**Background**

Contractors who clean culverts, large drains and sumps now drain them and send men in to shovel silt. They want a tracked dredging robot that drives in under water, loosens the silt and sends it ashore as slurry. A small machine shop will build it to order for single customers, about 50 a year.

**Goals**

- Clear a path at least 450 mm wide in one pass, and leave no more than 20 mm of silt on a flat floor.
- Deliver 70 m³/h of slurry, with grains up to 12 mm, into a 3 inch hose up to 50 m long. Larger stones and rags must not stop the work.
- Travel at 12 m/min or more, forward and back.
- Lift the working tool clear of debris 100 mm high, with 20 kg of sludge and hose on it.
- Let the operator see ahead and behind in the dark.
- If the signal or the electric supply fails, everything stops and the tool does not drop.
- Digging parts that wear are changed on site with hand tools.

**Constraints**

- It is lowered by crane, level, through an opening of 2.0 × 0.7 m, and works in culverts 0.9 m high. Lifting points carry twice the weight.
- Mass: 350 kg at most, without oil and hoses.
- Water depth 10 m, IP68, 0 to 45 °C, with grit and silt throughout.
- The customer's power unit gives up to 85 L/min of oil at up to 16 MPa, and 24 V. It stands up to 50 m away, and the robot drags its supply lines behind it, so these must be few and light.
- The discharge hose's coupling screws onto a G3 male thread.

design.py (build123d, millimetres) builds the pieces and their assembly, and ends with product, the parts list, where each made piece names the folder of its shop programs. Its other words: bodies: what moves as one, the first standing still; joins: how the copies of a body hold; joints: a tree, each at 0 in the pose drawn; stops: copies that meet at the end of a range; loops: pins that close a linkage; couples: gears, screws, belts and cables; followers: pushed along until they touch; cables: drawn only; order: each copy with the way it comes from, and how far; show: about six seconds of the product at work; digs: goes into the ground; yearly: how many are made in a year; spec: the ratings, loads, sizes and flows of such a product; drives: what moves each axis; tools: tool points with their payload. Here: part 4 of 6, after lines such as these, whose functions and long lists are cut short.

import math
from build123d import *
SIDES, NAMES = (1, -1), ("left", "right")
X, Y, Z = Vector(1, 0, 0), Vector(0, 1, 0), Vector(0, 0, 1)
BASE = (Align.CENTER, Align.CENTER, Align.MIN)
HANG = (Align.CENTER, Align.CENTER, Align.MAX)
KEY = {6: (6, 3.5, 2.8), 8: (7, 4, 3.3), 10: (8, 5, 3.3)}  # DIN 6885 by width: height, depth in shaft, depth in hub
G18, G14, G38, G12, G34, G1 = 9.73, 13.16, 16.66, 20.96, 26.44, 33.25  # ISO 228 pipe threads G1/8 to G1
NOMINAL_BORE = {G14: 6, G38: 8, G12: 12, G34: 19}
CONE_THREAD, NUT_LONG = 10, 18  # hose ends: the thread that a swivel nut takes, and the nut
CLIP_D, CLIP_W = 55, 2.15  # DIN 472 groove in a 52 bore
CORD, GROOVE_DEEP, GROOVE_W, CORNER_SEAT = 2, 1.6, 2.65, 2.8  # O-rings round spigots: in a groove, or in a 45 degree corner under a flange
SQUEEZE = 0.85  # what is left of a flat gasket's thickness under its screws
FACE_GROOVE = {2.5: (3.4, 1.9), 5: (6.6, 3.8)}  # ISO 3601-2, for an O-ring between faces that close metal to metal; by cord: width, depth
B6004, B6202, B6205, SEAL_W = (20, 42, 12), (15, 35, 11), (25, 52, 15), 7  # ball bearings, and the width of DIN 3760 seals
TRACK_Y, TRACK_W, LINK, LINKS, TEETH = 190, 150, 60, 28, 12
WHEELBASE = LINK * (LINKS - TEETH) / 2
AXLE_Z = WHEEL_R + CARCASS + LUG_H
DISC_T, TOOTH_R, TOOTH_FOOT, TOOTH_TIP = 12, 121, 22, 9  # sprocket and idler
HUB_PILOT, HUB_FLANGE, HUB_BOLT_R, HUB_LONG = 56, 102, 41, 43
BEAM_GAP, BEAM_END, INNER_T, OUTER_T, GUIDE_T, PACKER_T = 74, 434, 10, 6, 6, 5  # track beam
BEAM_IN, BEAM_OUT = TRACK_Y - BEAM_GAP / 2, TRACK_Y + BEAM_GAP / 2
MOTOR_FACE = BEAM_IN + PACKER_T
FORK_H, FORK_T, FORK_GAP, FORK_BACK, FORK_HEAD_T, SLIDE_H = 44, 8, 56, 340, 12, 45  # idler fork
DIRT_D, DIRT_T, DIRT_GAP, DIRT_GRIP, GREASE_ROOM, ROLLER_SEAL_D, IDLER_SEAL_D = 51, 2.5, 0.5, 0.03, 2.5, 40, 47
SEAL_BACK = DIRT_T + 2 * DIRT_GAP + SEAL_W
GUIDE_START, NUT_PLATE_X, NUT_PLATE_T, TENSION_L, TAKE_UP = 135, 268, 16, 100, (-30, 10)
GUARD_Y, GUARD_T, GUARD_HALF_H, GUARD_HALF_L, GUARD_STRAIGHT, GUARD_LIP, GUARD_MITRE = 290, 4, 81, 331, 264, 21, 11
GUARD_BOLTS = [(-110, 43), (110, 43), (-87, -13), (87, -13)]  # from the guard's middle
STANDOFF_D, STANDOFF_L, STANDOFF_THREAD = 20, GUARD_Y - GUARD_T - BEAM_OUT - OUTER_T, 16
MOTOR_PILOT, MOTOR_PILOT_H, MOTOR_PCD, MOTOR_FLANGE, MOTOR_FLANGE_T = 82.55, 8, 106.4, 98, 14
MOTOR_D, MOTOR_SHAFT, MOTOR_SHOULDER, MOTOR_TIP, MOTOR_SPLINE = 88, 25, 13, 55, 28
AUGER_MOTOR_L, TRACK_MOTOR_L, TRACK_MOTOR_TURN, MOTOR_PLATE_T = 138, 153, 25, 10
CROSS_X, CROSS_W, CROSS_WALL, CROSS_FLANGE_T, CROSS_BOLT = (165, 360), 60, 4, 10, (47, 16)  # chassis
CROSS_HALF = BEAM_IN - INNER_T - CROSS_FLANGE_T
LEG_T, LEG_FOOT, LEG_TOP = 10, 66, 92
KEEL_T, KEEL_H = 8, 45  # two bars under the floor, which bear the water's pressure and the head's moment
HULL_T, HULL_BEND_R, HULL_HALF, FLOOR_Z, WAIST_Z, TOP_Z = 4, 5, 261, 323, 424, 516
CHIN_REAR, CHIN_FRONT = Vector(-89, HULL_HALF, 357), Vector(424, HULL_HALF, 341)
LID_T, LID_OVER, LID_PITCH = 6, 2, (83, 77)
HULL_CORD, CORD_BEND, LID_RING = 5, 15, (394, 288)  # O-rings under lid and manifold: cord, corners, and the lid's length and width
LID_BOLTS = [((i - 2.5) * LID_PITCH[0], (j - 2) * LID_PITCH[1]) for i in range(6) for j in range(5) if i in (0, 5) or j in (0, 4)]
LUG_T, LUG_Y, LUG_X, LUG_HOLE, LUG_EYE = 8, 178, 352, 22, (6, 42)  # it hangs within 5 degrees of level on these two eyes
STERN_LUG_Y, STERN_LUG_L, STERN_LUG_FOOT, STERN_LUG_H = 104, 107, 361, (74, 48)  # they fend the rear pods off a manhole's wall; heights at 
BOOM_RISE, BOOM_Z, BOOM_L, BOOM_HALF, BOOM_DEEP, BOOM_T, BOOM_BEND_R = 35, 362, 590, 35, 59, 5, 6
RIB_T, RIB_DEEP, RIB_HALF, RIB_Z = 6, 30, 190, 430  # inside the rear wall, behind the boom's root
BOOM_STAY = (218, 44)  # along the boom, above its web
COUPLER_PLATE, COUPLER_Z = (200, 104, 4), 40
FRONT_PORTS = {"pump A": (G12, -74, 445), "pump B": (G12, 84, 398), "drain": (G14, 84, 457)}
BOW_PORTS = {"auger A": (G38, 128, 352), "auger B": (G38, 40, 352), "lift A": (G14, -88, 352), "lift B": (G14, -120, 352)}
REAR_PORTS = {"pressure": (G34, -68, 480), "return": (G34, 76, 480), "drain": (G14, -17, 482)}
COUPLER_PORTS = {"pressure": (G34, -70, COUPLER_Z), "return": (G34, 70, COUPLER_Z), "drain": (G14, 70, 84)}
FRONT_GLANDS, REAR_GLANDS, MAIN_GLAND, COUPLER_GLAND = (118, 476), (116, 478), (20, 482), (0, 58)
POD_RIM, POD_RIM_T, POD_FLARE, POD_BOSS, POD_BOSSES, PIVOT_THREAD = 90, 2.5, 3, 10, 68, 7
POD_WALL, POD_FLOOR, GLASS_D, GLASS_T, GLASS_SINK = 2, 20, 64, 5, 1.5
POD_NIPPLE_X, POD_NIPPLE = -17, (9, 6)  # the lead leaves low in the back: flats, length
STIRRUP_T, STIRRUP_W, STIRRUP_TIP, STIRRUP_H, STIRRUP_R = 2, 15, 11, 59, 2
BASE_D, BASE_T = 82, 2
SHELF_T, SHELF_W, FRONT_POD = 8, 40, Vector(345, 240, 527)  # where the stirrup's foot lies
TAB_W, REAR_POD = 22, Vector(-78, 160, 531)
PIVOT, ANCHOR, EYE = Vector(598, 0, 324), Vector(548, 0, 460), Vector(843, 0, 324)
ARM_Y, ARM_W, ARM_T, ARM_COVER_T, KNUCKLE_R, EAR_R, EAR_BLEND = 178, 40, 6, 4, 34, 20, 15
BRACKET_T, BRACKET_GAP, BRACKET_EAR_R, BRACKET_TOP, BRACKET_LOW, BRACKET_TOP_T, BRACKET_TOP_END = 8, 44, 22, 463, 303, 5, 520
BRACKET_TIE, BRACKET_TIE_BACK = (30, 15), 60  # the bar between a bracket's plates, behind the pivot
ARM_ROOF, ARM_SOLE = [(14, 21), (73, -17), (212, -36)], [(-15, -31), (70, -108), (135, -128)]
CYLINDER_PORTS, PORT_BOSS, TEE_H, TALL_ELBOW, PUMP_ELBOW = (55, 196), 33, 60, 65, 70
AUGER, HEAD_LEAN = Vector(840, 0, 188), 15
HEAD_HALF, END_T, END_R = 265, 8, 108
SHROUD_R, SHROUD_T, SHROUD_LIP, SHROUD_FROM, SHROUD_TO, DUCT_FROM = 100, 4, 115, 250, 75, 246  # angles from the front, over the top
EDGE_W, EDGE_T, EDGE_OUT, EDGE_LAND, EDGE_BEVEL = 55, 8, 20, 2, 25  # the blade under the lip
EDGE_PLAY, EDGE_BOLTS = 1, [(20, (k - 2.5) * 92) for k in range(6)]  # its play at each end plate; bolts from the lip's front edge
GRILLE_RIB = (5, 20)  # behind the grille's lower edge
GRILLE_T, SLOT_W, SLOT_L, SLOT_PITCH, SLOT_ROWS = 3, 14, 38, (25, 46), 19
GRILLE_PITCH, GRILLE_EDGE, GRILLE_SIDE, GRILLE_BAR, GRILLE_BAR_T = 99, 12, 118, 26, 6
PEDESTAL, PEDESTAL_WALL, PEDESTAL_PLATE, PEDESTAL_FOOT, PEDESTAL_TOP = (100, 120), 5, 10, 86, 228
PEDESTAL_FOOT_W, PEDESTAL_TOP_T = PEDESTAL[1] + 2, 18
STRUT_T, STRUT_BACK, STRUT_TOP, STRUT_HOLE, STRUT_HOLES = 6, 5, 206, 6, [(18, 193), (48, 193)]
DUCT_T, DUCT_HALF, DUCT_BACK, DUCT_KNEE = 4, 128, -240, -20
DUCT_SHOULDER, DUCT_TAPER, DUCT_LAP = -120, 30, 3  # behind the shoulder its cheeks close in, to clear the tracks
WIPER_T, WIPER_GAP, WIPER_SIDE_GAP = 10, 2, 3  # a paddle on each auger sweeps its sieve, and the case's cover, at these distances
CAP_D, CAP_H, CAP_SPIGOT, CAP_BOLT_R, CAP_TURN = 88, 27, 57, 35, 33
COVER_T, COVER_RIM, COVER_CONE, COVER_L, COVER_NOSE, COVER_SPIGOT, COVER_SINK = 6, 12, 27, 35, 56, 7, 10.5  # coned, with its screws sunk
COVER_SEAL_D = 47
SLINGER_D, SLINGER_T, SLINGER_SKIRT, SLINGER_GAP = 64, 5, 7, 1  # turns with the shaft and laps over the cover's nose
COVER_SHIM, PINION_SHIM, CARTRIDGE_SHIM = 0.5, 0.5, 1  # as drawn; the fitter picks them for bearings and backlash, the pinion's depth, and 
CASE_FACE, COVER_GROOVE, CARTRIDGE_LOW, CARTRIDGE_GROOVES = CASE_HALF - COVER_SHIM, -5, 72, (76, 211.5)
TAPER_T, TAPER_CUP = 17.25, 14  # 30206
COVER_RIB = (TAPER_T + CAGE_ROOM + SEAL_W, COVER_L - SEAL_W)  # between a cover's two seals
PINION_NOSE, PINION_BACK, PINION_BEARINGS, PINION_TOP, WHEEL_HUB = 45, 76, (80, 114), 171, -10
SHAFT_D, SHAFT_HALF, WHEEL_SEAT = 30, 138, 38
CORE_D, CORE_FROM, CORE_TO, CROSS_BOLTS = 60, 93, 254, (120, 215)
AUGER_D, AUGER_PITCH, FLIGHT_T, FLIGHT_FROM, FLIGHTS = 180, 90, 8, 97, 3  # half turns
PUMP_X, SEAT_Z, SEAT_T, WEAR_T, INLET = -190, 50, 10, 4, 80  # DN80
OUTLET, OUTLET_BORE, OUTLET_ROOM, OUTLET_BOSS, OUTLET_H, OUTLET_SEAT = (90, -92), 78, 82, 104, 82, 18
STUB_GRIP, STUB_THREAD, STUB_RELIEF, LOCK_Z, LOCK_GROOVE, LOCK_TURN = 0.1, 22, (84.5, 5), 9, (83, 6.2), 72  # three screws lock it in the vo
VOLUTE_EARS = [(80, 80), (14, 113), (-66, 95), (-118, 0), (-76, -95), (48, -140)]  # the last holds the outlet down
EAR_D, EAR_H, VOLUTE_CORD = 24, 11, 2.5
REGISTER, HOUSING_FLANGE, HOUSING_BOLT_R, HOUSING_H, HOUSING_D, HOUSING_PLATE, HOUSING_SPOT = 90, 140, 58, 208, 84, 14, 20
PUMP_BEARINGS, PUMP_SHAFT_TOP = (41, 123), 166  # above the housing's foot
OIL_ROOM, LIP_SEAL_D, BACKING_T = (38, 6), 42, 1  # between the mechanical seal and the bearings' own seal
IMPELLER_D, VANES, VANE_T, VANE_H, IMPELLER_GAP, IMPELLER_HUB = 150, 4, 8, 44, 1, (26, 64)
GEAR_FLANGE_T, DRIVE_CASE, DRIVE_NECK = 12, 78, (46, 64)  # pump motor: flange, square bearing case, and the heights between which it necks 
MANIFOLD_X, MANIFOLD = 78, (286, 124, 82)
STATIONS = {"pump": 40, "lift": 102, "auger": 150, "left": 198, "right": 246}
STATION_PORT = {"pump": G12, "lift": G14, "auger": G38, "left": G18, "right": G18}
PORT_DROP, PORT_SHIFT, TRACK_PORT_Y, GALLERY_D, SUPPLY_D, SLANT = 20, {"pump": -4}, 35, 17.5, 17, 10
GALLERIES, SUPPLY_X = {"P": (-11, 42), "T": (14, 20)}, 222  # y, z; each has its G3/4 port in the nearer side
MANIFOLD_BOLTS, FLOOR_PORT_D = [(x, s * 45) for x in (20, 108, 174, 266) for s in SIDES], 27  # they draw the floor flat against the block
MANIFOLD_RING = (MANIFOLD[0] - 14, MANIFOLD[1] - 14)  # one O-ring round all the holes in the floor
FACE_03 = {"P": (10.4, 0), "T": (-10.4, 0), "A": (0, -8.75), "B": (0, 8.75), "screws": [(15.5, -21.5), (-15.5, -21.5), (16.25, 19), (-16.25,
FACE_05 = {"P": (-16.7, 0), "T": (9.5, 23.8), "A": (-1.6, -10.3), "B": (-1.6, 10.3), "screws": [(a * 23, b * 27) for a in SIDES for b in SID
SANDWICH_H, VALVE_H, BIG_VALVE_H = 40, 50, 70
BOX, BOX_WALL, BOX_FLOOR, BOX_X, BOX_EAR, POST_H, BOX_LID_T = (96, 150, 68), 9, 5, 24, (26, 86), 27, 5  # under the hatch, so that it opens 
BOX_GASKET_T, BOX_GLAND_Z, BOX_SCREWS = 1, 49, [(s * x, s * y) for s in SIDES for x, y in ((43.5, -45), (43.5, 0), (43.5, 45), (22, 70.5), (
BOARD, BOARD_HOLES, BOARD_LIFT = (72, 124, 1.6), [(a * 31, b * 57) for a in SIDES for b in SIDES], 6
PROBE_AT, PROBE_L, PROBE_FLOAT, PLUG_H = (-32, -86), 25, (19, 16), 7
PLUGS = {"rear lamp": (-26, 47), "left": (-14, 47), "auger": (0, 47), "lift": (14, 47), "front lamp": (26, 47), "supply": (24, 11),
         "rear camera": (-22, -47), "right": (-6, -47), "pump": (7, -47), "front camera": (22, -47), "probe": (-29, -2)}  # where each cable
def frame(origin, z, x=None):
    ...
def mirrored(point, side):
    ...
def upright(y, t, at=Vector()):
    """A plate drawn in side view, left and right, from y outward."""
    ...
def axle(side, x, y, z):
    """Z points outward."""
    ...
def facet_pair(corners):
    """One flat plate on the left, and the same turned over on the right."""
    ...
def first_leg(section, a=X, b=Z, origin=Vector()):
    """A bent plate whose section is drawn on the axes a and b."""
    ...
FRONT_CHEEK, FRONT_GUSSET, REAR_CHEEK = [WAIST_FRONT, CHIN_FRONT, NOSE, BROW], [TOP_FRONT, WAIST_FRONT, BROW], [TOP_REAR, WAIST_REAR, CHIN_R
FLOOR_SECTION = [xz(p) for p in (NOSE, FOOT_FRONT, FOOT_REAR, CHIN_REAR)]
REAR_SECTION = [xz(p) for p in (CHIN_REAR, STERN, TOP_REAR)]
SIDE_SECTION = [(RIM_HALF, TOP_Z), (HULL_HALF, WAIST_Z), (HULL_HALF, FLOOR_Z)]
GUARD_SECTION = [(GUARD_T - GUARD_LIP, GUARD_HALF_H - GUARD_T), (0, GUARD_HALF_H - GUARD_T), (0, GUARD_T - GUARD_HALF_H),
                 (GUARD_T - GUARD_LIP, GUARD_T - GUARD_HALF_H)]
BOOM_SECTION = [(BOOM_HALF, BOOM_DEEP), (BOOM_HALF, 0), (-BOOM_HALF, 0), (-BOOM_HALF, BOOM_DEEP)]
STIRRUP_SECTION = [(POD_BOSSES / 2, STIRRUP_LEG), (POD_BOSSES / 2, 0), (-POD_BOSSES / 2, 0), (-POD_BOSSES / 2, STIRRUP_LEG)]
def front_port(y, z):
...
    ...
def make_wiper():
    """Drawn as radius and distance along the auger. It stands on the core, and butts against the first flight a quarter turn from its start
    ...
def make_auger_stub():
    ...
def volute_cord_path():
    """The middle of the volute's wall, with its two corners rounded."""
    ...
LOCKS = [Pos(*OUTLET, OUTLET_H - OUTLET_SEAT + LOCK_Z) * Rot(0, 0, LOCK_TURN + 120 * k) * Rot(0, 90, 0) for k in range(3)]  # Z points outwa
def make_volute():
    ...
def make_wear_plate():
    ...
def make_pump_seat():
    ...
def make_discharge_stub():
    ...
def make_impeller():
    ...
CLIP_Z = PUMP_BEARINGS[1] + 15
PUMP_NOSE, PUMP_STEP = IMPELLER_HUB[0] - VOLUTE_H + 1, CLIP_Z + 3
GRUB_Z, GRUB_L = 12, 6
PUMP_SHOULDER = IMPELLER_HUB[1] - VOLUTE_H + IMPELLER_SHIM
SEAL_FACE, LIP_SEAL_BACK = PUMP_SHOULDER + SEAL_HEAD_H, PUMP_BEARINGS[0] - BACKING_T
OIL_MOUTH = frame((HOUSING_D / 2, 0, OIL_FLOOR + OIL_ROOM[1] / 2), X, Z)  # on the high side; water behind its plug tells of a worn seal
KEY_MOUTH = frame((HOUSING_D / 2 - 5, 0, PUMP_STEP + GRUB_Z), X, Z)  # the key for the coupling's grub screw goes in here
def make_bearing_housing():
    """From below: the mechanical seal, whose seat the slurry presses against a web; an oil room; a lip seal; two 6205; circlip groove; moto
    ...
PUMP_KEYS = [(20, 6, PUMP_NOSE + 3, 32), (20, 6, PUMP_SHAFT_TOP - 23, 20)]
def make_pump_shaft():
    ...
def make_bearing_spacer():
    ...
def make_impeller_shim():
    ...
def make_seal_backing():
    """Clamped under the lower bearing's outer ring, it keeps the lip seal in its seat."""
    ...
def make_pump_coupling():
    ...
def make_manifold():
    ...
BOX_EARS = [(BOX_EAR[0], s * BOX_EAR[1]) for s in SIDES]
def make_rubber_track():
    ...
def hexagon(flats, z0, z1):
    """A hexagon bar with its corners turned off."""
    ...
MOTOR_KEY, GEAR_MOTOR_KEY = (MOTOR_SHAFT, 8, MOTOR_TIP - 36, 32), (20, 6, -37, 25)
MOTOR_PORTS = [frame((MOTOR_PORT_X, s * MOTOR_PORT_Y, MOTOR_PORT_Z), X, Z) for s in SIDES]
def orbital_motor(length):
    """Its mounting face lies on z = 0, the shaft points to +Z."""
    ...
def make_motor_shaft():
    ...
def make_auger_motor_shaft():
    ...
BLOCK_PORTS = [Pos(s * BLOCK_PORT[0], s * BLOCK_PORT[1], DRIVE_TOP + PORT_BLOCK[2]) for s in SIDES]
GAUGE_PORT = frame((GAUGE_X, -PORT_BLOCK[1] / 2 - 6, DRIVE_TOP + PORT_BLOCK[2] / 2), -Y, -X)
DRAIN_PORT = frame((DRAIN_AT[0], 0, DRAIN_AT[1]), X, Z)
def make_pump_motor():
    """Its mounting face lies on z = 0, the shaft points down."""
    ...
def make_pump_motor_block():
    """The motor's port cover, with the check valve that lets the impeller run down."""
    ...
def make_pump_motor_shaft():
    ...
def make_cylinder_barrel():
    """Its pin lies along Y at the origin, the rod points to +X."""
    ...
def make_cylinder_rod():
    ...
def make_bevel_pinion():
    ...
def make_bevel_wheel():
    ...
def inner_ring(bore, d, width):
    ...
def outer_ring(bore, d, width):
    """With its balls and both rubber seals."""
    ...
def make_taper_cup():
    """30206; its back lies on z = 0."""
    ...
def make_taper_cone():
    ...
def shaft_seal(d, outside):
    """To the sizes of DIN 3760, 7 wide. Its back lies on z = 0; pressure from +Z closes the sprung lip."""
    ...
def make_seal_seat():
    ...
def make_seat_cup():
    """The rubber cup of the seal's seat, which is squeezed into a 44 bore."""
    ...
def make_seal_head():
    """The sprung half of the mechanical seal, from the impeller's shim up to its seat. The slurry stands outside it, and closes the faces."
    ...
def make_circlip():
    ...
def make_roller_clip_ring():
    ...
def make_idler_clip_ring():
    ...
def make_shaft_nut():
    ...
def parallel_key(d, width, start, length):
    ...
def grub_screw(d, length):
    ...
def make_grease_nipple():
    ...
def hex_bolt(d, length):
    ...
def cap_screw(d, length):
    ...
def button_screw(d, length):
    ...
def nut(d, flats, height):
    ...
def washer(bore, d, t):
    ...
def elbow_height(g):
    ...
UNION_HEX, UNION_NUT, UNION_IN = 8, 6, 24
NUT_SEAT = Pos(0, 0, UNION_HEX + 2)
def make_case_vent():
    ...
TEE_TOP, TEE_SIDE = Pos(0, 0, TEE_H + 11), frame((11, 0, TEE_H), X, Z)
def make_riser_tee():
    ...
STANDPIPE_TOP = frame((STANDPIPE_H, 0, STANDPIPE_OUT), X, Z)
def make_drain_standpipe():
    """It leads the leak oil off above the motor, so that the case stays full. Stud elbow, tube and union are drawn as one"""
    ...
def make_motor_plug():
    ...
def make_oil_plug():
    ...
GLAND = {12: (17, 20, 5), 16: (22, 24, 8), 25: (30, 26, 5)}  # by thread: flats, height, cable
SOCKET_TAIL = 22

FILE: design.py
def make_umbilical_socket():
    with BuildPart() as socket:
        add(turned([(0, -SOCKET_TAIL), (12, -SOCKET_TAIL, 1), (12, -12), (16, -12, 0.6), (16, 0), (20, 0), (20, 22, 0.8), (15, 22), (15, 12), (0, 12)]))
        add(hexagon(22, 0, 6))
        with PolarLocations(4.5, 8):
            Cylinder(0.7, 19, align=BASE)
    return socket.part


POD_LEAD = Pos(POD_NIPPLE_X, 0, 0) * FLIP
REFLECTOR, LENS = [(0, 0), (20, 0), (46, 28), (44, 28), (16, 4), (0, 4)], [(0, 0), (26, 0), (26, 16), (16, 16), (16, 22), (20, 22), (20, 28, 1), (0, 28)]


def pod_housing(cup, optics):
    """A pressed, stepped cup with a thin flared rim. Its potted board and its reflector or lens are drawn as one with it"""
    (d, deep, step, length, pivot), (flats, nipple) = cup, POD_NIPPLE
    rim, seat, bore = length - POD_RIM_T, length - GLASS_SINK - GLASS_T, d - 2 * POD_WALL
    with BuildPart() as pod:
        add(turned([(0, 0), (d, 0, 1.5), (d, deep), (step, deep + 1, 1), (step, rim - POD_FLARE), (POD_RIM, rim), (POD_RIM, length, 1), (GLASS_D, length, 1),
                    (GLASS_D, seat), (bore, seat), (bore, POD_FLOOR), (0, POD_FLOOR)]))
        with Locations((0, 0, POD_FLOOR)):
            add(turned(optics))
        with Locations(*pod_bosses(pivot)):
            Cylinder(POD_BOSS / 2, PIVOT_THREAD + POD_WALL, align=HANG)
            Cylinder(5 / 2, PIVOT_THREAD, align=HANG, mode=Mode.SUBTRACT)  # M5
        with Locations(POD_LEAD):
            add([hexagon(flats, 0, nipple / 2), turned([(0, 0), (flats - 1, 0), (flats - 1, nipple, 0.8), (0, nipple)])])
            Cylinder(GLAND[12][2] / 2 + 0.1, 2 * nipple, mode=Mode.SUBTRACT)
    return pod.part


def make_leak_probe():
    """A float switch, so that oil trips it as well as water. The float is drawn fast at the foot of its stem"""
    (d, high), foot = PROBE_FLOAT, 1.5 - PROBE_L
    with BuildPart() as probe:
        add(turned([(0, BOX_FLOOR), (8, BOX_FLOOR), (8, foot + high), (d, foot + high, 1), (d, foot, 1), (11, foot), (11, -PROBE_L), (0, -PROBE_L)]))
        add(hexagon(12, -4, 0))
    return probe.part


O_RINGS = {"Cover ring": (128, CORD), "Lower cartridge ring": (72.5, CORD), "Upper cartridge ring": (79, CORD),
           "Auger motor ring": (82, CORD), "Pump motor ring": (62.5, CORD)}


def o_ring(bore, cord):
    with BuildPart() as ring:
        Torus((bore + cord) / 2, cord / 2)
    return ring.part


def cord_line(path, cord, side):
    """An O-ring lies against the flank of its groove that faces the pressure: the outer (1) or the inner (-1)."""
    width, depth = FACE_GROOVE[cord]
    return Pos(0, 0, -depth / 2) * path.wire().offset_2d(side * (width - cord) / 2)


LAID_RINGS = {"Lid ring": (cord_path(*LID_RING), HULL_CORD, -1), "Manifold ring": (cord_path(*MANIFOLD_RING), HULL_CORD, -1),
              "Volute ring": (volute_cord_path(), VOLUTE_CORD, 1)}


def laid_ring(path, cord, side):
    line = cord_line(path, cord, side)
    with BuildPart() as ring:
        with BuildSketch(Plane(origin=line @ 0, x_dir=Z, z_dir=line % 0)):
            Circle(cord / 2)
        sweep(path=line)
    return ring.part


def make_pod_glass():
    with BuildPart() as glass:
        Cylinder(GLASS_D / 2, GLASS_T, align=BASE)
    return glass.part


# ================================================================ hoses: their two ends, each as (body, fitting, place, port)
# Ends have swivel nuts, and ports adaptors: no hose turns while it is tightened, and an elbow heads where it is wanted.
BORES = {g: f"DN{NOMINAL_BORE[g]}" for g in (G34, G12, G38, G14)}
FITTINGS = {**{f"Swivel {kind} {BORES[g]}": (g, bend, elbow_height(g))
               for kind, bend, threads in (("end", 0, BORES), ("bend", 45, [G34, G12]), ("elbow", 90, [G38, G14])) for g in threads},
            "Tall elbow DN12": (G12, 90, PUMP_ELBOW), "Tall elbow DN6": (G14, 90, TALL_ELBOW), "Stud end DN8": (G38, 0, UNION_HEX + G38)}
UNIONS = {**{name: (g, front_port(y, z)) for name, (g, y, z) in FRONT_PORTS.items()}, **{name: (g, bow_port(y, z)) for name, (g, y, z) in BOW_PORTS.items()},
          **{"rear " + name: (g, rear_port(y, z)) for name, (g, y, z) in REAR_PORTS.items()},
          **{"tail " + name: (g, COUPLER * Pos(y, z, 0)) for name, (g, y, z) in COUPLER_PORTS.items()}}
LEFT_PORTS, RIGHT_PORTS = ([cylinder * Pos(x, 0, PORT_BOSS) for x in CYLINDER_PORTS] for cylinder in CYLINDERS)  # cap end, rod end
TEES = [port * Rot(0, 0, turn) for port, turn in zip(RIGHT_PORTS, (158, 45))]
GALLERY_MOUTHS = [VALVE_BLOCK * frame((x, y, z), way, Z) for x, way in ((0, -X), (MANIFOLD[0], X)) for y, z in GALLERIES.values()]


def spun(place, degrees):
    return place * Rot(0, 0, degrees)


def swivel(g, heading):
    """A straight end, or one that is bent toward a heading."""
    return f"Swivel {'end' if heading is None else 'bend' if g >= G12 else 'elbow'} {BORES[g]}"


def on_union(name, seat, heading):
    """Its heading counts from straight up the wall."""
    g, place = UNIONS[name]
    return "frame", swivel(g, heading), spun(place * seat, heading or 0), None


def outside(name, heading=None):
    return on_union(name, NUT_SEAT, heading)


def inside(name, heading=None):
    return on_union(name, Pos(0, 0, CONE_THREAD + 1 - UNION_IN) * FLIP, heading)


def on_port(body, g, port, heading=None, fitting=None):
    return body, fitting or swivel(g, heading), spun(port * NUT_SEAT, heading or 0), port


def on_auger_motor(port):
    return "head", "Stud end DN8", AUGER_MOTOR * MOTOR_PORTS[port], None  # short, so that the hose bends clear of the pump


def on_tee(k, leg, heading=None):
    return "right barrel", swivel(G14, heading), spun(TEES[k] * leg, heading or 0), None


def side_port(x, side, z):
    return VALVE_BLOCK * frame((x, side * MANIFOLD[1] / 2, z), Y * side, X)


def work_port(station, side):
    return side_port(STATIONS[station] + PORT_SHIFT.get(station, 0), side, MANIFOLD[2] - PORT_DROP)


def on_valve(station, side, heading=None):
    return on_port("frame", STATION_PORT[station], work_port(station, side), heading)


def track_hose(k, port, side):
    """From one side of a track's own valve to one port of its motor."""
    floor = VALVE_BLOCK * Pos(STATIONS[NAMES[k]], side * TRACK_PORT_Y, 0) * FLIP
    return on_port("frame", G38, floor), on_port("frame", G38, TRACK_MOTORS[k] * MOTOR_PORTS[port])


HOSES = {
    "pressure, tail": (outside("tail pressure"), outside("rear pressure")),
    "return, tail": (outside("tail return"), outside("rear return")),
    "drain, tail": (outside("tail drain"), outside("rear drain")),
    "pressure": (inside("rear pressure", 90), on_port("frame", G34, side_port(SUPPLY_X, -1, GALLERIES["P"][1]), 165)),
    "return": (inside("rear return", -100), on_port("frame", G34, side_port(SUPPLY_X, 1, GALLERIES["T"][1]), -170)),
    "drain": (inside("rear drain"), inside("drain", -90)),
    "pump A, hull": (on_valve("pump", -1, -23), inside("pump A", -115)),
    "pump B, hull": (on_valve("pump", 1, -15), inside("pump B", 60)),
    "lift A, hull": (on_valve("lift", -1, -29), inside("lift A", -159)),
    "lift B, hull": (on_valve("lift", 1, -41), inside("lift B")),
    "auger A, hull": (on_valve("auger", 1, -35), inside("auger A")),
    "auger B, hull": (on_valve("auger", -1, 14), inside("auger B", -96)),
    "left track A": track_hose(0, 1, -1),
    "left track B": track_hose(0, 0, 1),
    "right track A": track_hose(1, 0, -1),
    "right track B": track_hose(1, 1, 1),
    "pump A": (outside("pump A", 30), on_port("head", G12, PUMP_MOTOR * BLOCK_PORTS[0], -40, "Tall elbow DN12")),
    "pump B": (outside("pump B"), on_port("head", G12, PUMP_MOTOR * BLOCK_PORTS[1], -37, "Tall elbow DN12")),
    "motor drain": (outside("drain"), ("head", "Swivel elbow DN6", spun(PUMP_MOTOR * DRAIN_PORT * STANDPIPE_TOP, 75), None)),
    "auger A": (outside("auger A", -10), on_auger_motor(0)),
    "auger B": (outside("auger B", -60), on_auger_motor(1)),
    "lift A": (outside("lift A", -20), on_tee(0, TEE_SIDE)),
    "lift B": (outside("lift B", 2), on_tee(1, TEE_TOP, 142)),
    "lift A, across": (on_tee(0, TEE_TOP, 18), on_port("left barrel", G14, LEFT_PORTS[0], -150, "Tall elbow DN6")),
    "lift B, across": (on_tee(1, TEE_SIDE), on_port("left barrel", G14, LEFT_PORTS[1], -60, "Tall elbow DN6")),
}
ENDS = [end for ends in HOSES.values() for end in ends]
ADAPTORS = ["Adaptor " + BORES[FITTINGS[fitting][0]] if port is not None else None for _, fitting, _, port in ENDS]


# ================================================================ where every copy stands; left copies come first
def each(places, *offsets):
    return [place * offset for place in places for offset in offsets]


def by_side(*pairs):
    return [pair[k] for k in (0, 1) for pair in pairs]


def holes(points, z=0, turn=Location()):
    return [Pos(x, y, z) * turn for x, y in points]


def lifted(z):
    return Pos(0, 0, z)


def both_ends(z):
    return lifted(z), FLIP * lifted(z)


def in_seat(d, width, start, length):
    return frame((d / 2 - KEY[width][1], 0, start + length / 2), X, Z)


AXLE = Vector(0, 0, AXLE_Z)
BEAMS = [frame((0, s * TRACK_Y, AXLE_Z), X, Y) for s in SIDES]  # Z points forward
CROSS_ENDS = [axle(s, x, CROSS_HALF, AXLE_Z) for s in SIDES for x in CROSS_X]
GUARD_POSTS = [axle(s, WHEELBASE / 2 + x, BEAM_OUT + OUTER_T, AXLE_Z + z) for s in SIDES for x, z in GUARD_BOLTS]
STAY = frame(BOOM_ROOT + BOOM_WAY * BOOM_STAY[0] + BOOM_UP * BOOM_STAY[1], Y, X)
ARM_PINS, ANCHOR_PINS = ([axle(s, at.X, ARM_Y + BRACKET_W / 2, at.Z) for s in SIDES] for at in (PIVOT, ANCHOR))
ROD_PINS = [axle(s, EYE.X, ARM_Y - ARM_W / 2, EYE.Z) * FLIP for s in SIDES]
SHAFT_ENDS = by_side(each(SPROCKETS, lifted(MOTOR_SHOULDER + HUB_LONG)),
                     *[each(pins, FLIP * lifted(fork + PIN_FLOAT))
                       for pins, fork in ((ARM_PINS, BRACKET_W), (ANCHOR_PINS, BRACKET_W), (ROD_PINS, ARM_W))])
SHAFT_ENDS += [VOLUTE * lifted(IMPELLER_HUB[0]) * FLIP, PINION * lifted(PINION_NOSE - 0.5) * FLIP]
AUGER_SHAFT = PINION * lifted(PEDESTAL_TOP) * FLIP
TAPERS = [PINION * lifted(PINION_BEARINGS[0] + TAPER_T) * FLIP, PINION * lifted(PINION_BEARINGS[1]), *each(COVERS, lifted(TAPER_T) * FLIP)]
IDLER_BEARINGS, ROLLER_BEARINGS = each(IDLERS, *both_ends(IDLER_RIB)), each(ROLLERS, *both_ends(ROLLER_RIB))
HEAD_BEARINGS = each(CAPS, lifted(CAP_BEARING)) + each([HOUSING], *map(lifted, PUMP_BEARINGS))
SMALL_STATIONS = [VALVE_BLOCK * Pos(x, 0, MANIFOLD[2]) for name, x in STATIONS.items() if name != "pump"]
PUMP_STATION = VALVE_BLOCK * Pos(STATIONS["pump"], 0, MANIFOLD[2])
WALL_GLANDS = [front_port(s * FRONT_GLANDS[0], FRONT_GLANDS[1]) for s in SIDES] + [rear_port(s * REAR_GLANDS[0], REAR_GLANDS[1]) for s in SIDES]
POD_LEADS = each(PODS.values(), POD_LEAD)
BOX_GLANDS = [ELECTRICS * frame((0, s * BOX[1] / 2, BOX_GLAND_Z), Y * s, X) for s in SIDES]
BEHIND_WALL = lifted(-HULL_T) * FLIP
BOX_TOP = ELECTRICS * lifted(BOX[2])
MAIN_GLANDS = [rear_port(*MAIN_GLAND), BOX_TOP * Pos(*PLUGS["supply"], SQUEEZE * BOX_GASKET_T + BOX_LID_T)]
UMBILICAL = COUPLER * Pos(*COUPLER_GLAND, -COUPLER_PLATE[2]) * FLIP
WASHER_T, LOCK_L = 1.6, 10

AT = {
    # chassis and hull
    "Cross tube": [frame((x, -CROSS_HALF, AXLE_Z), Y, X) for x in CROSS_X],
    "Cross flange": CROSS_ENDS,
    "Hull leg": [frame((x - LEG_T / 2, 0, AXLE_Z + CROSS_W / 2), X, Y) for x in CROSS_X],
    "Keel": upright(LEG_TOP, KEEL_T, Z * (FLOOR_Z - HULL_T)),
    "Stern rib": [Pos(CHIN_REAR.X, 0, RIB_Z)],
    "Hull floor": [first_leg(FLOOR_SECTION)],
    "Hull rear": [first_leg(REAR_SECTION)],
    "Left hull side": [first_leg(SIDE_SECTION, Y)],
    "Right hull side": [first_leg(SIDE_SECTION, -Y)],
    "Hull front": [FRONT_WALL],
    "Front cheek": facet_pair(FRONT_CHEEK),
    "Front gusset": facet_pair(FRONT_GUSSET),
    "Rear cheek": facet_pair(REAR_CHEEK),
    "Side rim": [spun(LID, turn) * Pos(0, SIDE_RIM_OUT, 0) for turn in (0, 180)],
    "End rim": [spun(LID, turn) * Pos(0, END_RIM_OUT, 0) for turn in (-90, 90)],
    "Lifting lug": upright(LUG_Y, LUG_T, LUG_FOOT_AT),
    "Stern lug": upright(STERN_LUG_Y, LUG_T, STERN_LUG_AT),
    "Pod shelf": [frame(mirrored(FRONT_POD, s) - Z * (SHELF_T + BASE_T), Z, Y * s) for s in SIDES],
    "Pod tab": [frame(mirrored(REAR_POD, s), X, Z) for s in SIDES],
    "Tail boom": [first_leg(BOOM_SECTION, Y, BOOM_UP, BOOM_ROOT)],
    "Coupler plate": [COUPLER * lifted(-COUPLER_PLATE[2])],
    "Boom stay": [STAY * lifted(-BOOM_HALF)],
    "Stay bolt": each([STAY], *both_ends(BOOM_HALF + BOOM_T)),
    "Arm bracket": by_side(upright(ARM_Y - BRACKET_W / 2, BRACKET_T, PIVOT), upright(ARM_Y + BRACKET_GAP / 2, BRACKET_T, PIVOT)),
    "Bracket top": [Pos(BRACKET_TOP_START, s * ARM_Y, BRACKET_TOP - BRACKET_TOP_T) for s in SIDES],
    "Bracket tie": [Pos(PIVOT.X - BRACKET_TIE_BACK, s * ARM_Y, BRACKET_LOW) for s in SIDES],
    "Lid ring": [LID],
    "Lid": [LID],
    "Lid bolt": each([LID], *holes(LID_BOLTS, LID_T)),
    # track units
    "Inner beam plate": upright(BEAM_IN - INNER_T, INNER_T, AXLE),
    "Outer beam plate": upright(BEAM_OUT, OUTER_T, AXLE),
    "Motor packer": upright(BEAM_IN, PACKER_T, AXLE),
    "Motor plate": upright(MOTOR_FACE, MOTOR_PLATE_T, AXLE),
    "Fork guide": [frame((0, s * TRACK_Y, AXLE_Z + z * (SLIDE_H + GUIDE_T) / 2 - s * GUIDE_T / 2), Z * s, X) for s in SIDES for z in (-1, 1)],
    "Nut plate": each(BEAMS, lifted(NUT_PLATE_X)),
    "Guard standoff": GUARD_POSTS,
    "Beam bolt": each(CROSS_ENDS, *holes(CROSS_BOLT_HOLES, 0, FLIP)),
    "Tension screw": each(BEAMS, lifted(FORK_BACK - TENSION_L) * FLIP),
    "Tension nut": each(BEAMS, lifted(NUT_PLATE_X) * FLIP),
    "Fork head": each(BEAMS, lifted(FORK_BACK)),
    "Fork bar": by_side(*[upright(y, FORK_T, AXLE + X * WHEELBASE) for y in (TRACK_Y - FORK_GAP / 2 - FORK_T, TRACK_Y + FORK_GAP / 2)]),
    "Idler axle": IDLERS,
    "Idler screw": each(IDLERS, *both_ends(FORK_GAP / 2 + FORK_T)),
    "Idler hub": IDLERS,
    "Idler disc": each(IDLERS, lifted(-DISC_T / 2)),
    "Idler bolt": each(IDLERS, *holes(HUB_BOLTS, DISC_T / 2)),
    "Idler inner ring": IDLER_BEARINGS,
    "Idler outer ring": IDLER_BEARINGS,
    "Idler circlip": each(IDLER_BEARINGS, lifted(B6004[2])),
    "Idler seal": each(IDLERS, *both_ends(FORK_GAP / 2 - SEAL_BACK)),

    "Idler guard": each(IDLERS, *both_ends(FORK_GAP / 2 - DIRT_T)),
    "Roller": ROLLERS,
    "Roller axle": ROLLERS,
    "Roller inner ring": ROLLER_BEARINGS,
    "Roller outer ring": ROLLER_BEARINGS,
    "Roller circlip": each(ROLLER_BEARINGS, lifted(B6202[2])),
    "Roller seal": each(ROLLERS, *both_ends(BEAM_GAP / 2 - SEAL_BACK)),
    "Roller guard": each(ROLLERS, *both_ends(BEAM_GAP / 2 - DIRT_T)),
    "Outer roller screw": each(ROLLERS, lifted(BEAM_GAP / 2 + OUTER_T)),
    "Inner roller screw": each(ROLLERS, FLIP * lifted(BEAM_GAP / 2 + INNER_T)),
    "Track motor": TRACK_MOTORS,
    "Track motor shaft": SPROCKETS,
    "Motor key": each(SPROCKETS, in_seat(*MOTOR_KEY)),
    "Motor screw": each(TRACK_MOTORS, *holes(MOTOR_BOLTS, -MOTOR_FLANGE_T, FLIP)),
    "Sprocket hub": each(SPROCKETS, lifted(MOTOR_SHOULDER)),
    "Sprocket": each(SPROCKETS, lifted(MOTOR_SHOULDER + HUB_SEAT)),
    "Sprocket bolt": each(SPROCKETS, *holes(HUB_BOLTS, MOTOR_SHOULDER + HUB_SEAT + DISC_T)),
    "End washer": SHAFT_ENDS,
    "End screw": each(SHAFT_ENDS, lifted(END_WASHER_T)),
    "Rubber track": [frame((0, s * TRACK_Y, AXLE_Z), -Y, X) for s in SIDES],
    "Track guard": [first_leg(GUARD_SECTION, Y * s, Z, Vector(WHEELBASE / 2, s * (GUARD_Y - GUARD_T), AXLE_Z)) for s in SIDES],
    "Guard washer": each(GUARD_POSTS, lifted(STANDOFF_L + GUARD_T)),
    "Guard bolt": each(GUARD_POSTS, lifted(STANDOFF_L + GUARD_T + WASHER_T)),
    # lift
    "Arm plate": by_side(*[upright(y, ARM_T, PIVOT) for y in (ARM_Y - ARM_W / 2, ARM_Y + ARM_W / 2 - ARM_T)]),
    "Arm roof": [first_leg(ARM_ROOF, origin=PIVOT + Y * (s * ARM_Y)) for s in SIDES],
    "Arm sole": [first_leg(ARM_SOLE, origin=PIVOT + Y * (s * ARM_Y)) for s in SIDES],
    "Arm boss": [axle(s, PIVOT.X, ARM_Y - ARM_W / 2, PIVOT.Z) for s in SIDES],
    "Arm bush": each([axle(s, PIVOT.X, ARM_Y, PIVOT.Z) for s in SIDES], *both_ends(ARM_W / 2)),
    "Arm pin": ARM_PINS,
    "Grease nipple": each(ARM_PINS, lifted(PIN_HEAD)),
    "Anchor pin": ANCHOR_PINS,
    "Rod pin": ROD_PINS,
    "Cylinder barrel": CYLINDERS,
    "Cylinder rod": each(CYLINDERS, Pos(ROD_OUT, 0, 0)),
    "Riser tee": TEES,
    # head
    "Shroud": [SHROUD],
    "Left sieve": [SIEVE],
    "Right sieve": [SIEVE],
    "Sieve screw": [seat for s in SIDES for seat in SIEVE_SEATS[s]],
    "Cutting edge": [SHROUD * Pos(-EDGE_OUT, 0, SHROUD_T + EDGE_T) * FLIP],
    "Edge bolt": each([SHROUD], *holes(EDGE_BOLTS, 0, FLIP)),
    "End plate": upright(HEAD_INSIDE, END_T, AUGER),
    "Duct side": each([HEAD], *upright(DUCT_HALF, DUCT_T)),
    "Duct cheek": [HEAD * frame((DUCT_SHOULDER, s * DUCT_HALF, 0), mirrored(CHEEK_WAY, s).cross(Z), mirrored(CHEEK_WAY, s)) * lifted(min(s, 0) * DUCT_T)
                   for s in SIDES],
    "Duct floor": [HEAD * first_leg(DUCT_SECTION)],
    "Pedestal foot": [HEAD * lifted(PEDESTAL_FOOT)],
    "Pedestal tube": [HEAD * lifted(PEDESTAL_FOOT + PEDESTAL_PLATE)],
    "Pedestal top": [HEAD * lifted(PEDESTAL_TOP - PEDESTAL_TOP_T)],
    "Pump seat": [HEAD * Pos(PUMP_X, 0, SEAT_Z)],
    "Grille strut": each([HEAD], *upright(PEDESTAL[1] / 2, STRUT_T)),
    "Grille bar": [GRILLE * lifted(-GRILLE_BAR_T)],
    "Grille tab": each([GRILLE], *holes(GRILLE_BOLTS[-2:], -GRILLE_BAR_T)),
    "Grille": [GRILLE],
    "Grille rib": [GRILLE * Pos(GRILLE_L - GRILLE_RIB[0], 0, 0)],
    "Grille washer": each([GRILLE], *holes(GRILLE_BOLTS, GRILLE_T)),
    "Grille bolt": each([GRILLE], *holes(GRILLE_BOLTS, GRILLE_T + WASHER_T)),
    "Bearing cap": CAPS,
    "Cap bolt": each(CAPS, *holes(CAP_BOLTS, CAP_H)),
    "Cap seal": each(CAPS, lifted(CAP_BEARING - CLIP_W) * FLIP),
    "Head inner ring": HEAD_BEARINGS,
    "Head outer ring": HEAD_BEARINGS,
    # bevel gearbox and auger
    "Gear case": [GEAR_CASE],
    "Case screw": each([AUGER_MOTOR], *holes(MOTOR_BOLTS, -MOTOR_FLANGE_T, FLIP)),  # through motor flange and pedestal into the case
    "Case cover": COVERS,
    "Cover shim": each(COVERS, lifted(-COVER_SHIM)),
    "Cover ring": each(COVERS, lifted(COVER_GROOVE + GROOVE_W / 2)),
    "Cover screw": each(COVERS, *holes(COVER_SCREWS, COVER_T)),
    "Cover seal": each(COVERS, lifted(COVER_RIB[0]) * FLIP, lifted(COVER_RIB[1])),
    "Slinger": each(COVERS, lifted(COVER_L + SLINGER_GAP)),
    "Taper cup": TAPERS,
    "Taper cone": TAPERS,
    "Pinion cartridge": [HEAD],
    "Lower cartridge ring": [HEAD * lifted(CARTRIDGE_GROOVES[0] + GROOVE_W / 2)],
    "Upper cartridge ring": [HEAD * lifted(CARTRIDGE_GROOVES[1] + GROOVE_W / 2)],
    "Cartridge shim": [HEAD * lifted(CARTRIDGE_TOP)],
    "Auger motor ring": [HEAD * lifted(PEDESTAL_TOP - GROOVE_DEEP / 2)],
    "Pinion shaft": [PINION],
    "Bevel pinion": [PINION],
    "Pinion shim": [HEAD * lifted(PEDESTAL_FOOT)],
    "Oil plug": [GEAR_CASE * CASE_PLUG, *each([HOUSING], OIL_MOUTH, KEY_MOUTH)],
    "Case vent": [HEAD * lifted(PEDESTAL_TOP - PEDESTAL_TOP_T) * VENT_MOUTH],
    "Shaft nut": [PINION * lifted(PINION_NUT)],
    "Auger coupling": [PINION * lifted(PINION_STEP)],
    "Auger motor": [AUGER_MOTOR],
    "Auger motor shaft": [AUGER_SHAFT],
    "Output shaft": [OUTPUT],
    "Bevel wheel": [OUTPUT],
    "Wheel key": [OUTPUT * in_seat(*OUTPUT_KEY)],
    "Auger core": AUGERS,
    "Right hand flight": [AUGERS[0] * lifted(FLIGHT_FROM + k * AUGER_PITCH / 2) * Rot(0, 0, 180 * k - 90) for k in range(FLIGHTS)],
    "Left hand flight": [AUGERS[1] * lifted(FLIGHT_FROM + k * AUGER_PITCH / 2) * Rot(0, 0, 90 - 180 * k) for k in range(FLIGHTS)],
    "Wiper": each(AUGERS, frame((0, WIPER_T / 2, 0), -Y, X)),
    "Auger stub": AUGERS,
    "Cross bolt": each(AUGERS, *[frame((0, CORE_SEAT, z), Y, X) for z in CROSS_BOLTS]),
    # slurry pump
    "Wear plate": [VOLUTE * lifted(-WEAR_T)],
    "Volute": [VOLUTE],
    "Volute ring": [VOLUTE * lifted(FACE_GROOVE[VOLUTE_CORD][1])],
    "Volute bolt": each([VOLUTE], *holes(VOLUTE_EARS, EAR_H)),
    "Discharge stub": [VOLUTE * Pos(*OUTLET, OUTLET_H - OUTLET_SEAT)],
    "Stub lock screw": [VOLUTE * lock * lifted(LOCK_GROOVE[0] / 2 + LOCK_L) for lock in LOCKS],
    "Impeller": [VOLUTE],
    "Bearing housing": [HOUSING],
    "Housing bolt": each([HOUSING], *holes(HOUSING_BOLTS, HOUSING_PLATE - 1)),
    "Pump shaft": [HOUSING],
    "Impeller key": [HOUSING * in_seat(*PUMP_KEYS[0])],
    "Pump shaft key": [HOUSING * in_seat(*PUMP_KEYS[1])],
    "Impeller shim": [VOLUTE * lifted(IMPELLER_HUB[1])],
    "Seal head": [HOUSING * lifted(PUMP_SHOULDER)],
    "Seal seat": [HOUSING * lifted(SEAL_FACE)],
    "Seat cup": [HOUSING * lifted(SEAL_FACE)],
    "Bearing seal": [HOUSING * lifted(LIP_SEAL_BACK) * FLIP],
    "Seal backing": [HOUSING * lifted(LIP_SEAL_BACK)],
    "Circlip": each(CAPS, lifted(CAP_BEARING) * FLIP) + [HOUSING * lifted(CLIP_Z)],
    "Bearing spacer": [HOUSING * lifted(PUMP_BEARINGS[0] + B6205[2])],
    "Pump coupling": [HOUSING * lifted(PUMP_STEP)],
    "Grub screw": [HOUSING * frame((20 / 2 - KEY[6][1] + KEY[6][0] + GRUB_L, 0, PUMP_STEP + GRUB_Z), X, Z)],
    "Pump motor": [PUMP_MOTOR],
    "Pump motor ring": [PUMP_MOTOR * lifted(-GROOVE_DEEP / 2)],
    "Pump motor block": [PUMP_MOTOR],
    "Motor plug": [PUMP_MOTOR * GAUGE_PORT],
    "Drain standpipe": [PUMP_MOTOR * DRAIN_PORT],
    "Pump motor shaft": [PUMP_MOTOR],
    "Pump motor key": [PUMP_MOTOR * in_seat(*GEAR_MOTOR_KEY)],
    "Pump motor bolt": each([PUMP_MOTOR], *holes(DIAMOND_BOLTS, GEAR_FLANGE_T)),
    # valves and electrics
    "Manifold ring": [VALVE_BLOCK * Pos(MANIFOLD[0] / 2, 0, 0) * FLIP],
    "Manifold": [VALVE_BLOCK],
    "Manifold washer": each([VALVE_BLOCK], *holes(MANIFOLD_BOLTS, -HULL_T, FLIP)),
    "Manifold bolt": each([VALVE_BLOCK], *holes(MANIFOLD_BOLTS, -HULL_T - WASHER_T, FLIP)),
    "Gallery plug": GALLERY_MOUTHS,
    "Port plug": [work_port(station, s) for s in SIDES for station in ("left", "right")],
    "Sandwich valve": SMALL_STATIONS,
    "Directional valve": each(SMALL_STATIONS, lifted(SANDWICH_H)),
    "Valve screw": each(SMALL_STATIONS, *holes(FACE_03["screws"], SANDWICH_H + VALVE_H)),
    "Pump valve": [PUMP_STATION],
    "Pump valve screw": each([PUMP_STATION], *holes(FACE_05["screws"], BIG_VALVE_H)),
    "Box post": each([ELECTRICS], *holes(BOX_EARS, -POST_H)),
    "Electrical box": [ELECTRICS],
    "Box screw": each([ELECTRICS], *holes(BOX_EARS, BOX_FLOOR)),
    "Board standoff": each([ELECTRICS], *holes(BOARD_HOLES, BOX_FLOOR)),
    "Driver board": [ELECTRICS * lifted(BOX_FLOOR + BOARD_LIFT)],
    "Board screw": each([ELECTRICS], *holes(BOARD_HOLES, BOX_FLOOR + BOARD_LIFT + BOARD[2])),
    "Leak probe": [ELECTRICS * Pos(*PROBE_AT, 0)],
    "Loom gland": BOX_GLANDS,
    "Box gasket": [BOX_TOP * lifted((SQUEEZE - 1) * BOX_GASKET_T / 2)],
    "Box lid": [BOX_TOP * lifted(SQUEEZE * BOX_GASKET_T)],
    "Box lid screw": each([BOX_TOP], *holes(BOX_SCREWS, SQUEEZE * BOX_GASKET_T + BOX_LID_T)),
    "Wall gland": WALL_GLANDS,
    "Wall gland nut": each(WALL_GLANDS, BEHIND_WALL),
    "Main gland": MAIN_GLANDS,
    "Main gland nut": [place * lifted(-t) * FLIP for place, t in zip([*MAIN_GLANDS, UMBILICAL], (HULL_T, BOX_LID_T, COUPLER_PLATE[2]))],
    "Umbilical socket": [UMBILICAL],
    "Relief valve": [RELIEF],
    "Relief nut": [RELIEF * BEHIND_WALL],
    # pods
    "Pod base": each(POD_FEET[:2], lifted(-BASE_T)),
    "Pod stirrup": each(POD_FEET, first_leg(STIRRUP_SECTION, Y, Z, Z * STIRRUP_T)),
    "Stirrup bolt": each(POD_FEET, lifted(STIRRUP_T)),
    "Pod pivot bolt": each(each(POD_PIVOTS, *pod_bosses(0)), lifted(STIRRUP_T)),
    **{name: [place] for name, place in PODS.items()},
    **{name + " glass": [place * lifted(POD_CUPS[name][3] - GLASS_SINK - GLASS_T)] for name, place in PODS.items()},
    # hose fittings
    **{"Union " + bore: [place for thread, place in UNIONS.values() if thread == g] for g, bore in BORES.items()},
    **{"Union nut " + bore: [place * BEHIND_WALL for thread, place in UNIONS.values() if thread == g] for g, bore in BORES.items()},
    **{"Adaptor " + bore: [end[3] for end, adaptor in zip(ENDS, ADAPTORS) if adaptor == "Adaptor " + bore] for bore in BORES.values()},
    **{name: [place for _, fitting, place, _ in ENDS if fitting == name] for name in FITTINGS},
}

# Bolts and screws: standard, thread, length, finish.
PURPLE, BLACK, YELLOW, ZINC, BRIGHT = "#4a2fa8 paint", "black paint", "#f0c20c paint", "zinc steel", "stainless steel"
HEX, CAP, BUTTON = "ISO4017", "ISO4762", "ISO7380"
SCREWS = {"Stay bolt": (HEX, 8, 16, PURPLE), "Lid bolt": (HEX, 8, 16, PURPLE), "Guard bolt": (HEX, 8, 16, PURPLE), "Cap bolt": (HEX, 8, 35, PURPLE),
          "Beam bolt": (HEX, 10, 20, ZINC), "Tension screw": (HEX, 16, TENSION_L, ZINC), "Idler screw": (HEX, 10, 20, ZINC), "Idler bolt": (HEX, 10, 25, ZINC),
          "Outer roller screw": (HEX, 8, 20, ZINC), "Inner roller screw": (HEX, 8, 25, ZINC), "Motor screw": (CAP, 10, 25, ZINC),
          "Sprocket bolt": (HEX, 10, 25, ZINC),
          "End screw": (HEX, 8, 20, BRIGHT), "Grille bolt": (HEX, 6, 12, BRIGHT), "Case screw": (CAP, 10, 170, ZINC), "Cover screw": (CAP, 6, 16, ZINC),
          "Sieve screw": (CAP, 6, 10, BRIGHT), "Edge bolt": (CAP, 8, 12, ZINC),
          "Cross bolt": (CAP, 10, 55, ZINC), "Volute bolt": (CAP, 8, 25, YELLOW), "Housing bolt": (CAP, 8, 25, YELLOW), "Pump motor bolt": (HEX, 8, 25, ZINC),
          "Manifold bolt": (HEX, 8, 20, ZINC), "Valve screw": (CAP, 5, 100, "blackened steel"), "Pump valve screw": (CAP, 6, 80, "blackened steel"),
          "Box screw": (CAP, 6, 16, ZINC),
          "Board screw": (CAP, 3, 5, ZINC), "Box lid screw": (CAP, 4, 16, ZINC), "Stirrup bolt": (BUTTON, 6, 12, BRIGHT), "Pod pivot bolt": (BUTTON, 5, 8, BRIGHT)}
LOCKED = ("Idler screw", "End screw", "Grille bolt", "Stirrup bolt", "Pod pivot bolt", "Outer roller screw", "Inner roller screw",
          "Idler bolt", "Sprocket bolt", "Beam bolt", "Motor screw", "Guard bolt", "Cap bolt", "Case screw", "Cover screw", "Cross bolt", "Volute bolt",
          "Housing bolt", "Sieve screw", "Edge bolt",
          "Pump motor bolt", "Manifold bolt", "Stay bolt")


def make_screw(standard, d, length, finish):
    return {HEX: hex_bolt, CAP: cap_screw, BUTTON: button_screw}[standard](d, length)


def copies(name, piece):
    return [place * piece for place in AT[name]]


if __name__ == "__main__":
    assembly = Compound(children=[
        *copies("Cross tube", make_cross_tube()),  # Cross tube
        *copies("Cross flange", make_cross_flange()),  # Cross flange
        *copies("Hull leg", make_hull_leg()),  # Hull leg
        *copies("Keel", make_keel()),  # Keel
        *copies("Stern rib", make_stern_rib()),  # Stern rib
        *copies("Hull floor", make_hull_floor()),  # Hull floor
        *copies("Hull rear", make_hull_rear()),  # Hull rear
        *copies("Left hull side", make_left_hull_side()),  # Left hull side
        *copies("Right hull side", make_right_hull_side()),  # Right hull side
        *copies("Hull front", make_hull_front()),  # Hull front
        *copies("Front cheek", make_front_cheek()),  # Front cheek
        *copies("Front gusset", make_front_gusset()),  # Front gusset
        *copies("Rear cheek", make_rear_cheek()),  # Rear cheek
        *copies("Side rim", make_side_rim()),  # Side rim
        *copies("End rim", make_end_rim()),  # End rim
        *copies("Lifting lug", make_lifting_lug()),  # Lifting lug
        *copies("Stern lug", make_stern_lug()),  # Stern lug
        *copies("Pod shelf", make_pod_shelf()),  # Pod shelf
        *copies("Pod tab", make_pod_tab()),  # Pod tab
        *copies("Tail boom", make_tail_boom()),  # Tail boom
        *copies("Coupler plate", make_coupler_plate()),  # Coupler plate
        *copies("Boom stay", make_boom_stay()),  # Boom stay
        *copies("Stay bolt", make_screw(*SCREWS["Stay bolt"])),  # Stay bolt
        *copies("Arm bracket", make_arm_bracket()),  # Arm bracket
        *copies("Bracket top", make_bracket_top()),  # Bracket top
        *copies("Bracket tie", make_bracket_tie()),  # Bracket tie
        *copies("Lid ring", laid_ring(*LAID_RINGS["Lid ring"])),  # Lid ring
        *copies("Lid", make_lid()),  # Lid
        *copies("Lid bolt", make_screw(*SCREWS["Lid bolt"])),  # Lid bolt
        *copies("Inner beam plate", make_inner_beam_plate()),  # Inner beam plate
        *copies("Outer beam plate", make_outer_beam_plate()),  # Outer beam plate
        *copies("Motor packer", make_motor_packer()),  # Motor packer
        *copies("Motor plate", make_motor_plate()),  # Motor plate
        *copies("Fork guide", make_fork_guide()),  # Fork guide
        *copies("Nut plate", make_nut_plate()),  # Nut plate
        *copies("Guard standoff", make_guard_standoff()),  # Guard standoff
        *copies("Beam bolt", make_screw(*SCREWS["Beam bolt"])),  # Beam bolt
        *copies("Tension screw", make_screw(*SCREWS["Tension screw"])),  # Tension screw
        *copies("Tension nut", nut(16, 24, 14.8)),  # Tension nut
        *copies("Fork head", make_fork_head()),  # Fork head
        *copies("Fork bar", make_fork_bar()),  # Fork bar
        *copies("Idler axle", make_idler_axle()),  # Idler axle
        *copies("Idler screw", make_screw(*SCREWS["Idler screw"])),  # Idler screw
        *copies("Idler hub", make_idler_hub()),  # Idler hub
        *copies("Idler disc", make_idler_disc()),  # Idler disc
        *copies("Idler bolt", make_screw(*SCREWS["Idler bolt"])),  # Idler bolt
        *copies("Idler inner ring", inner_ring(*B6004)),  # Idler inner ring
        *copies("Idler outer ring", outer_ring(*B6004)),  # Idler outer ring
        *copies("Idler circlip", make_idler_clip_ring()),  # Idler circlip
        *copies("Idler seal", shaft_seal(B6004[0], IDLER_SEAL_D)),  # Idler seal
        *copies("Idler guard", make_idler_guard()),  # Idler guard
        *copies("Roller", make_roller()),  # Roller
        *copies("Roller axle", make_roller_axle()),  # Roller axle
        *copies("Roller inner ring", inner_ring(*B6202)),  # Roller inner ring
        *copies("Roller outer ring", outer_ring(*B6202)),  # Roller outer ring
        *copies("Roller circlip", make_roller_clip_ring()),  # Roller circlip
        *copies("Roller seal", shaft_seal(B6202[0], ROLLER_SEAL_D)),  # Roller seal
        *copies("Roller guard", make_roller_guard()),  # Roller guard
        *copies("Outer roller screw", make_screw(*SCREWS["Outer roller screw"])),  # Outer roller screw
        *copies("Inner roller screw", make_screw(*SCREWS["Inner roller screw"])),  # Inner roller screw
        *copies("Track motor", orbital_motor(TRACK_MOTOR_L)),  # Track motor
        *copies("Track motor shaft", make_motor_shaft()),  # Track motor shaft
        *copies("Motor key", parallel_key(*MOTOR_KEY)),  # Motor key
        *copies("Motor screw", make_screw(*SCREWS["Motor screw"])),  # Motor screw
        *copies("Sprocket hub", make_sprocket_hub()),  # Sprocket hub
        *copies("Sprocket", make_sprocket()),  # Sprocket
        *copies("Sprocket bolt", make_screw(*SCREWS["Sprocket bolt"])),  # Sprocket bolt
        *copies("End washer", make_end_washer()),  # End washer
        *copies("End screw", make_screw(*SCREWS["End screw"])),  # End screw
        *copies("Rubber track", make_rubber_track()),  # Rubber track
        *copies("Track guard", make_track_guard()),  # Track guard
        *copies("Guard washer", washer(8.4, 16, WASHER_T)),  # Guard washer
        *copies("Guard bolt", make_screw(*SCREWS["Guard bolt"])),  # Guard bolt
        *copies("Arm plate", make_arm_plate()),  # Arm plate
        *copies("Arm roof", make_arm_roof()),  # Arm roof
        *copies("Arm sole", make_arm_sole()),  # Arm sole
        *copies("Arm boss", make_arm_boss()),  # Arm boss
        *copies("Arm bush", make_arm_bush()),  # Arm bush
        *copies("Arm pin", make_arm_pin()),  # Arm pin
        *copies("Grease nipple", make_grease_nipple()),  # Grease nipple
        *copies("Anchor pin", make_anchor_pin()),  # Anchor pin
        *copies("Rod pin", make_rod_pin()),  # Rod pin
        *copies("Cylinder barrel", make_cylinder_barrel()),  # Cylinder barrel
        *copies("Cylinder rod", make_cylinder_rod()),  # Cylinder rod
        *copies("Riser tee", make_riser_tee()),  # Riser tee
        *copies("Shroud", make_shroud()),  # Shroud
        *copies("Left sieve", make_left_sieve()),  # Left sieve
        *copies("Right sieve", make_right_sieve()),  # Right sieve
        *copies("Sieve screw", make_screw(*SCREWS["Sieve screw"])),  # Sieve screw
        *copies("Cutting edge", make_cutting_edge()),  # Cutting edge
        *copies("Edge bolt", make_screw(*SCREWS["Edge bolt"])),  # Edge bolt
        *copies("End plate", make_end_plate()),  # End plate

        *copies("Duct side", make_duct_side()),  # Duct side
        *copies("Duct cheek", make_duct_cheek()),  # Duct cheek
        *copies("Duct floor", make_duct_floor()),  # Duct floor
        *copies("Pedestal foot", make_pedestal_foot()),  # Pedestal foot
        *copies("Pedestal tube", make_pedestal_tube()),  # Pedestal tube
        *copies("Pedestal top", make_pedestal_top()),  # Pedestal top
        *copies("Pump seat", make_pump_seat()),  # Pump seat
        *copies("Grille strut", make_grille_strut()),  # Grille strut
        *copies("Grille bar", make_grille_bar()),  # Grille bar
        *copies("Grille tab", make_grille_tab()),  # Grille tab
        *copies("Grille", make_grille()),  # Grille
        *copies("Grille rib", make_grille_rib()),  # Grille rib
        *copies("Grille washer", washer(6.4, 12, WASHER_T)),  # Grille washer
        *copies("Grille bolt", make_screw(*SCREWS["Grille bolt"])),  # Grille bolt
        *copies("Bearing cap", make_bearing_cap()),  # Bearing cap
        *copies("Cap bolt", make_screw(*SCREWS["Cap bolt"])),  # Cap bolt
        *copies("Cap seal", shaft_seal(SHAFT_D, B6205[1])),  # Cap seal
        *copies("Head inner ring", inner_ring(*B6205)),  # Head inner ring
        *copies("Head outer ring", outer_ring(*B6205)),  # Head outer ring
        *copies("Gear case", make_gear_case()),  # Gear case
        *copies("Case screw", make_screw(*SCREWS["Case screw"])),  # Case screw
        *copies("Case cover", make_case_cover()),  # Case cover
        *copies("Cover shim", make_cover_shim()),  # Cover shim
        *copies("Cover ring", o_ring(*O_RINGS["Cover ring"])),  # Cover ring
        *copies("Cover screw", make_screw(*SCREWS["Cover screw"])),  # Cover screw
        *copies("Cover seal", shaft_seal(SHAFT_D, COVER_SEAL_D)),  # Cover seal
        *copies("Slinger", make_slinger()),  # Slinger
        *copies("Taper cup", make_taper_cup()),  # Taper cup
        *copies("Taper cone", make_taper_cone()),  # Taper cone
        *copies("Pinion cartridge", make_pinion_cartridge()),  # Pinion cartridge
        *copies("Lower cartridge ring", o_ring(*O_RINGS["Lower cartridge ring"])),  # Lower cartridge ring
        *copies("Upper cartridge ring", o_ring(*O_RINGS["Upper cartridge ring"])),  # Upper cartridge ring
        *copies("Cartridge shim", make_cartridge_shim()),  # Cartridge shim
        *copies("Auger motor ring", o_ring(*O_RINGS["Auger motor ring"])),  # Auger motor ring
        *copies("Pinion shaft", make_pinion_shaft()),  # Pinion shaft
        *copies("Bevel pinion", make_bevel_pinion()),  # Bevel pinion
        *copies("Pinion shim", make_pinion_shim()),  # Pinion shim
        *copies("Oil plug", make_oil_plug()),  # Oil plug
        *copies("Case vent", make_case_vent()),  # Case vent
        *copies("Shaft nut", make_shaft_nut()),  # Shaft nut
        *copies("Auger coupling", make_auger_coupling()),  # Auger coupling
        *copies("Auger motor", orbital_motor(AUGER_MOTOR_L)),  # Auger motor
        *copies("Auger motor shaft", make_auger_motor_shaft()),  # Auger motor shaft
        *copies("Output shaft", make_output_shaft()),  # Output shaft
        *copies("Bevel wheel", make_bevel_wheel()),  # Bevel wheel
        *copies("Wheel key", parallel_key(*OUTPUT_KEY)),  # Wheel key
        *copies("Auger core", make_auger_core()),  # Auger core
        *copies("Right hand flight", make_right_hand_flight()),  # Right hand flight
        *copies("Left hand flight", make_left_hand_flight()),  # Left hand flight
        *copies("Wiper", make_wiper()),  # Wiper
        *copies("Auger stub", make_auger_stub()),  # Auger stub
        *copies("Cross bolt", make_screw(*SCREWS["Cross bolt"])),  # Cross bolt
        *copies("Wear plate", make_wear_plate()),  # Wear plate
        *copies("Volute", make_volute()),  # Volute
        *copies("Volute ring", laid_ring(*LAID_RINGS["Volute ring"])),  # Volute ring
        *copies("Volute bolt", make_screw(*SCREWS["Volute bolt"])),  # Volute bolt
        *copies("Discharge stub", make_discharge_stub()),  # Discharge stub
        *copies("Stub lock screw", grub_screw(6, LOCK_L)),  # Stub lock screw
        *copies("Impeller", make_impeller()),  # Impeller
        *copies("Bearing housing", make_bearing_housing()),  # Bearing housing
        *copies("Housing bolt", make_screw(*SCREWS["Housing bolt"])),  # Housing bolt
        *copies("Pump shaft", make_pump_shaft()),  # Pump shaft
        *copies("Impeller key", parallel_key(*PUMP_KEYS[0])),  # Impeller key
        *copies("Pump shaft key", parallel_key(*PUMP_KEYS[1])),  # Pump shaft key
        *copies("Impeller shim", make_impeller_shim()),  # Impeller shim
        *copies("Seal head", make_seal_head()),  # Seal head
        *copies("Seal seat", make_seal_seat()),  # Seal seat
        *copies("Seat cup", make_seat_cup()),  # Seat cup
        *copies("Bearing seal", shaft_seal(B6205[0], LIP_SEAL_D)),  # Bearing seal
        *copies("Seal backing", make_seal_backing()),  # Seal backing
        *copies("Circlip", make_circlip()),  # Circlip
        *copies("Bearing spacer", make_bearing_spacer()),  # Bearing spacer
        *copies("Pump coupling", make_pump_coupling()),  # Pump coupling
        *copies("Grub screw", grub_screw(5, GRUB_L)),  # Grub screw
        *copies("Pump motor", make_pump_motor()),  # Pump motor
        *copies("Pump motor ring", o_ring(*O_RINGS["Pump motor ring"])),  # Pump motor ring
        *copies("Pump motor block", make_pump_motor_block()),  # Pump motor block
        *copies("Motor plug", make_motor_plug()),  # Motor plug
        *copies("Drain standpipe", make_drain_standpipe()),  # Drain standpipe
        *copies("Pump motor shaft", make_pump_motor_shaft()),  # Pump motor shaft
        *copies("Pump motor key", parallel_key(*GEAR_MOTOR_KEY)),  # Pump motor key
        *copies("Pump motor bolt", make_screw(*SCREWS["Pump motor bolt"])),  # Pump motor bolt
        *copies("Manifold ring", laid_ring(*LAID_RINGS["Manifold ring"])),  # Manifold ring
        *copies("Manifold", make_manifold()),  # Manifold
        *copies("Manifold washer", washer(8.4, 16, WASHER_T)),  # Manifold washer
        *copies("Manifold bolt", make_screw(*SCREWS["Manifold bolt"])),  # Manifold bolt
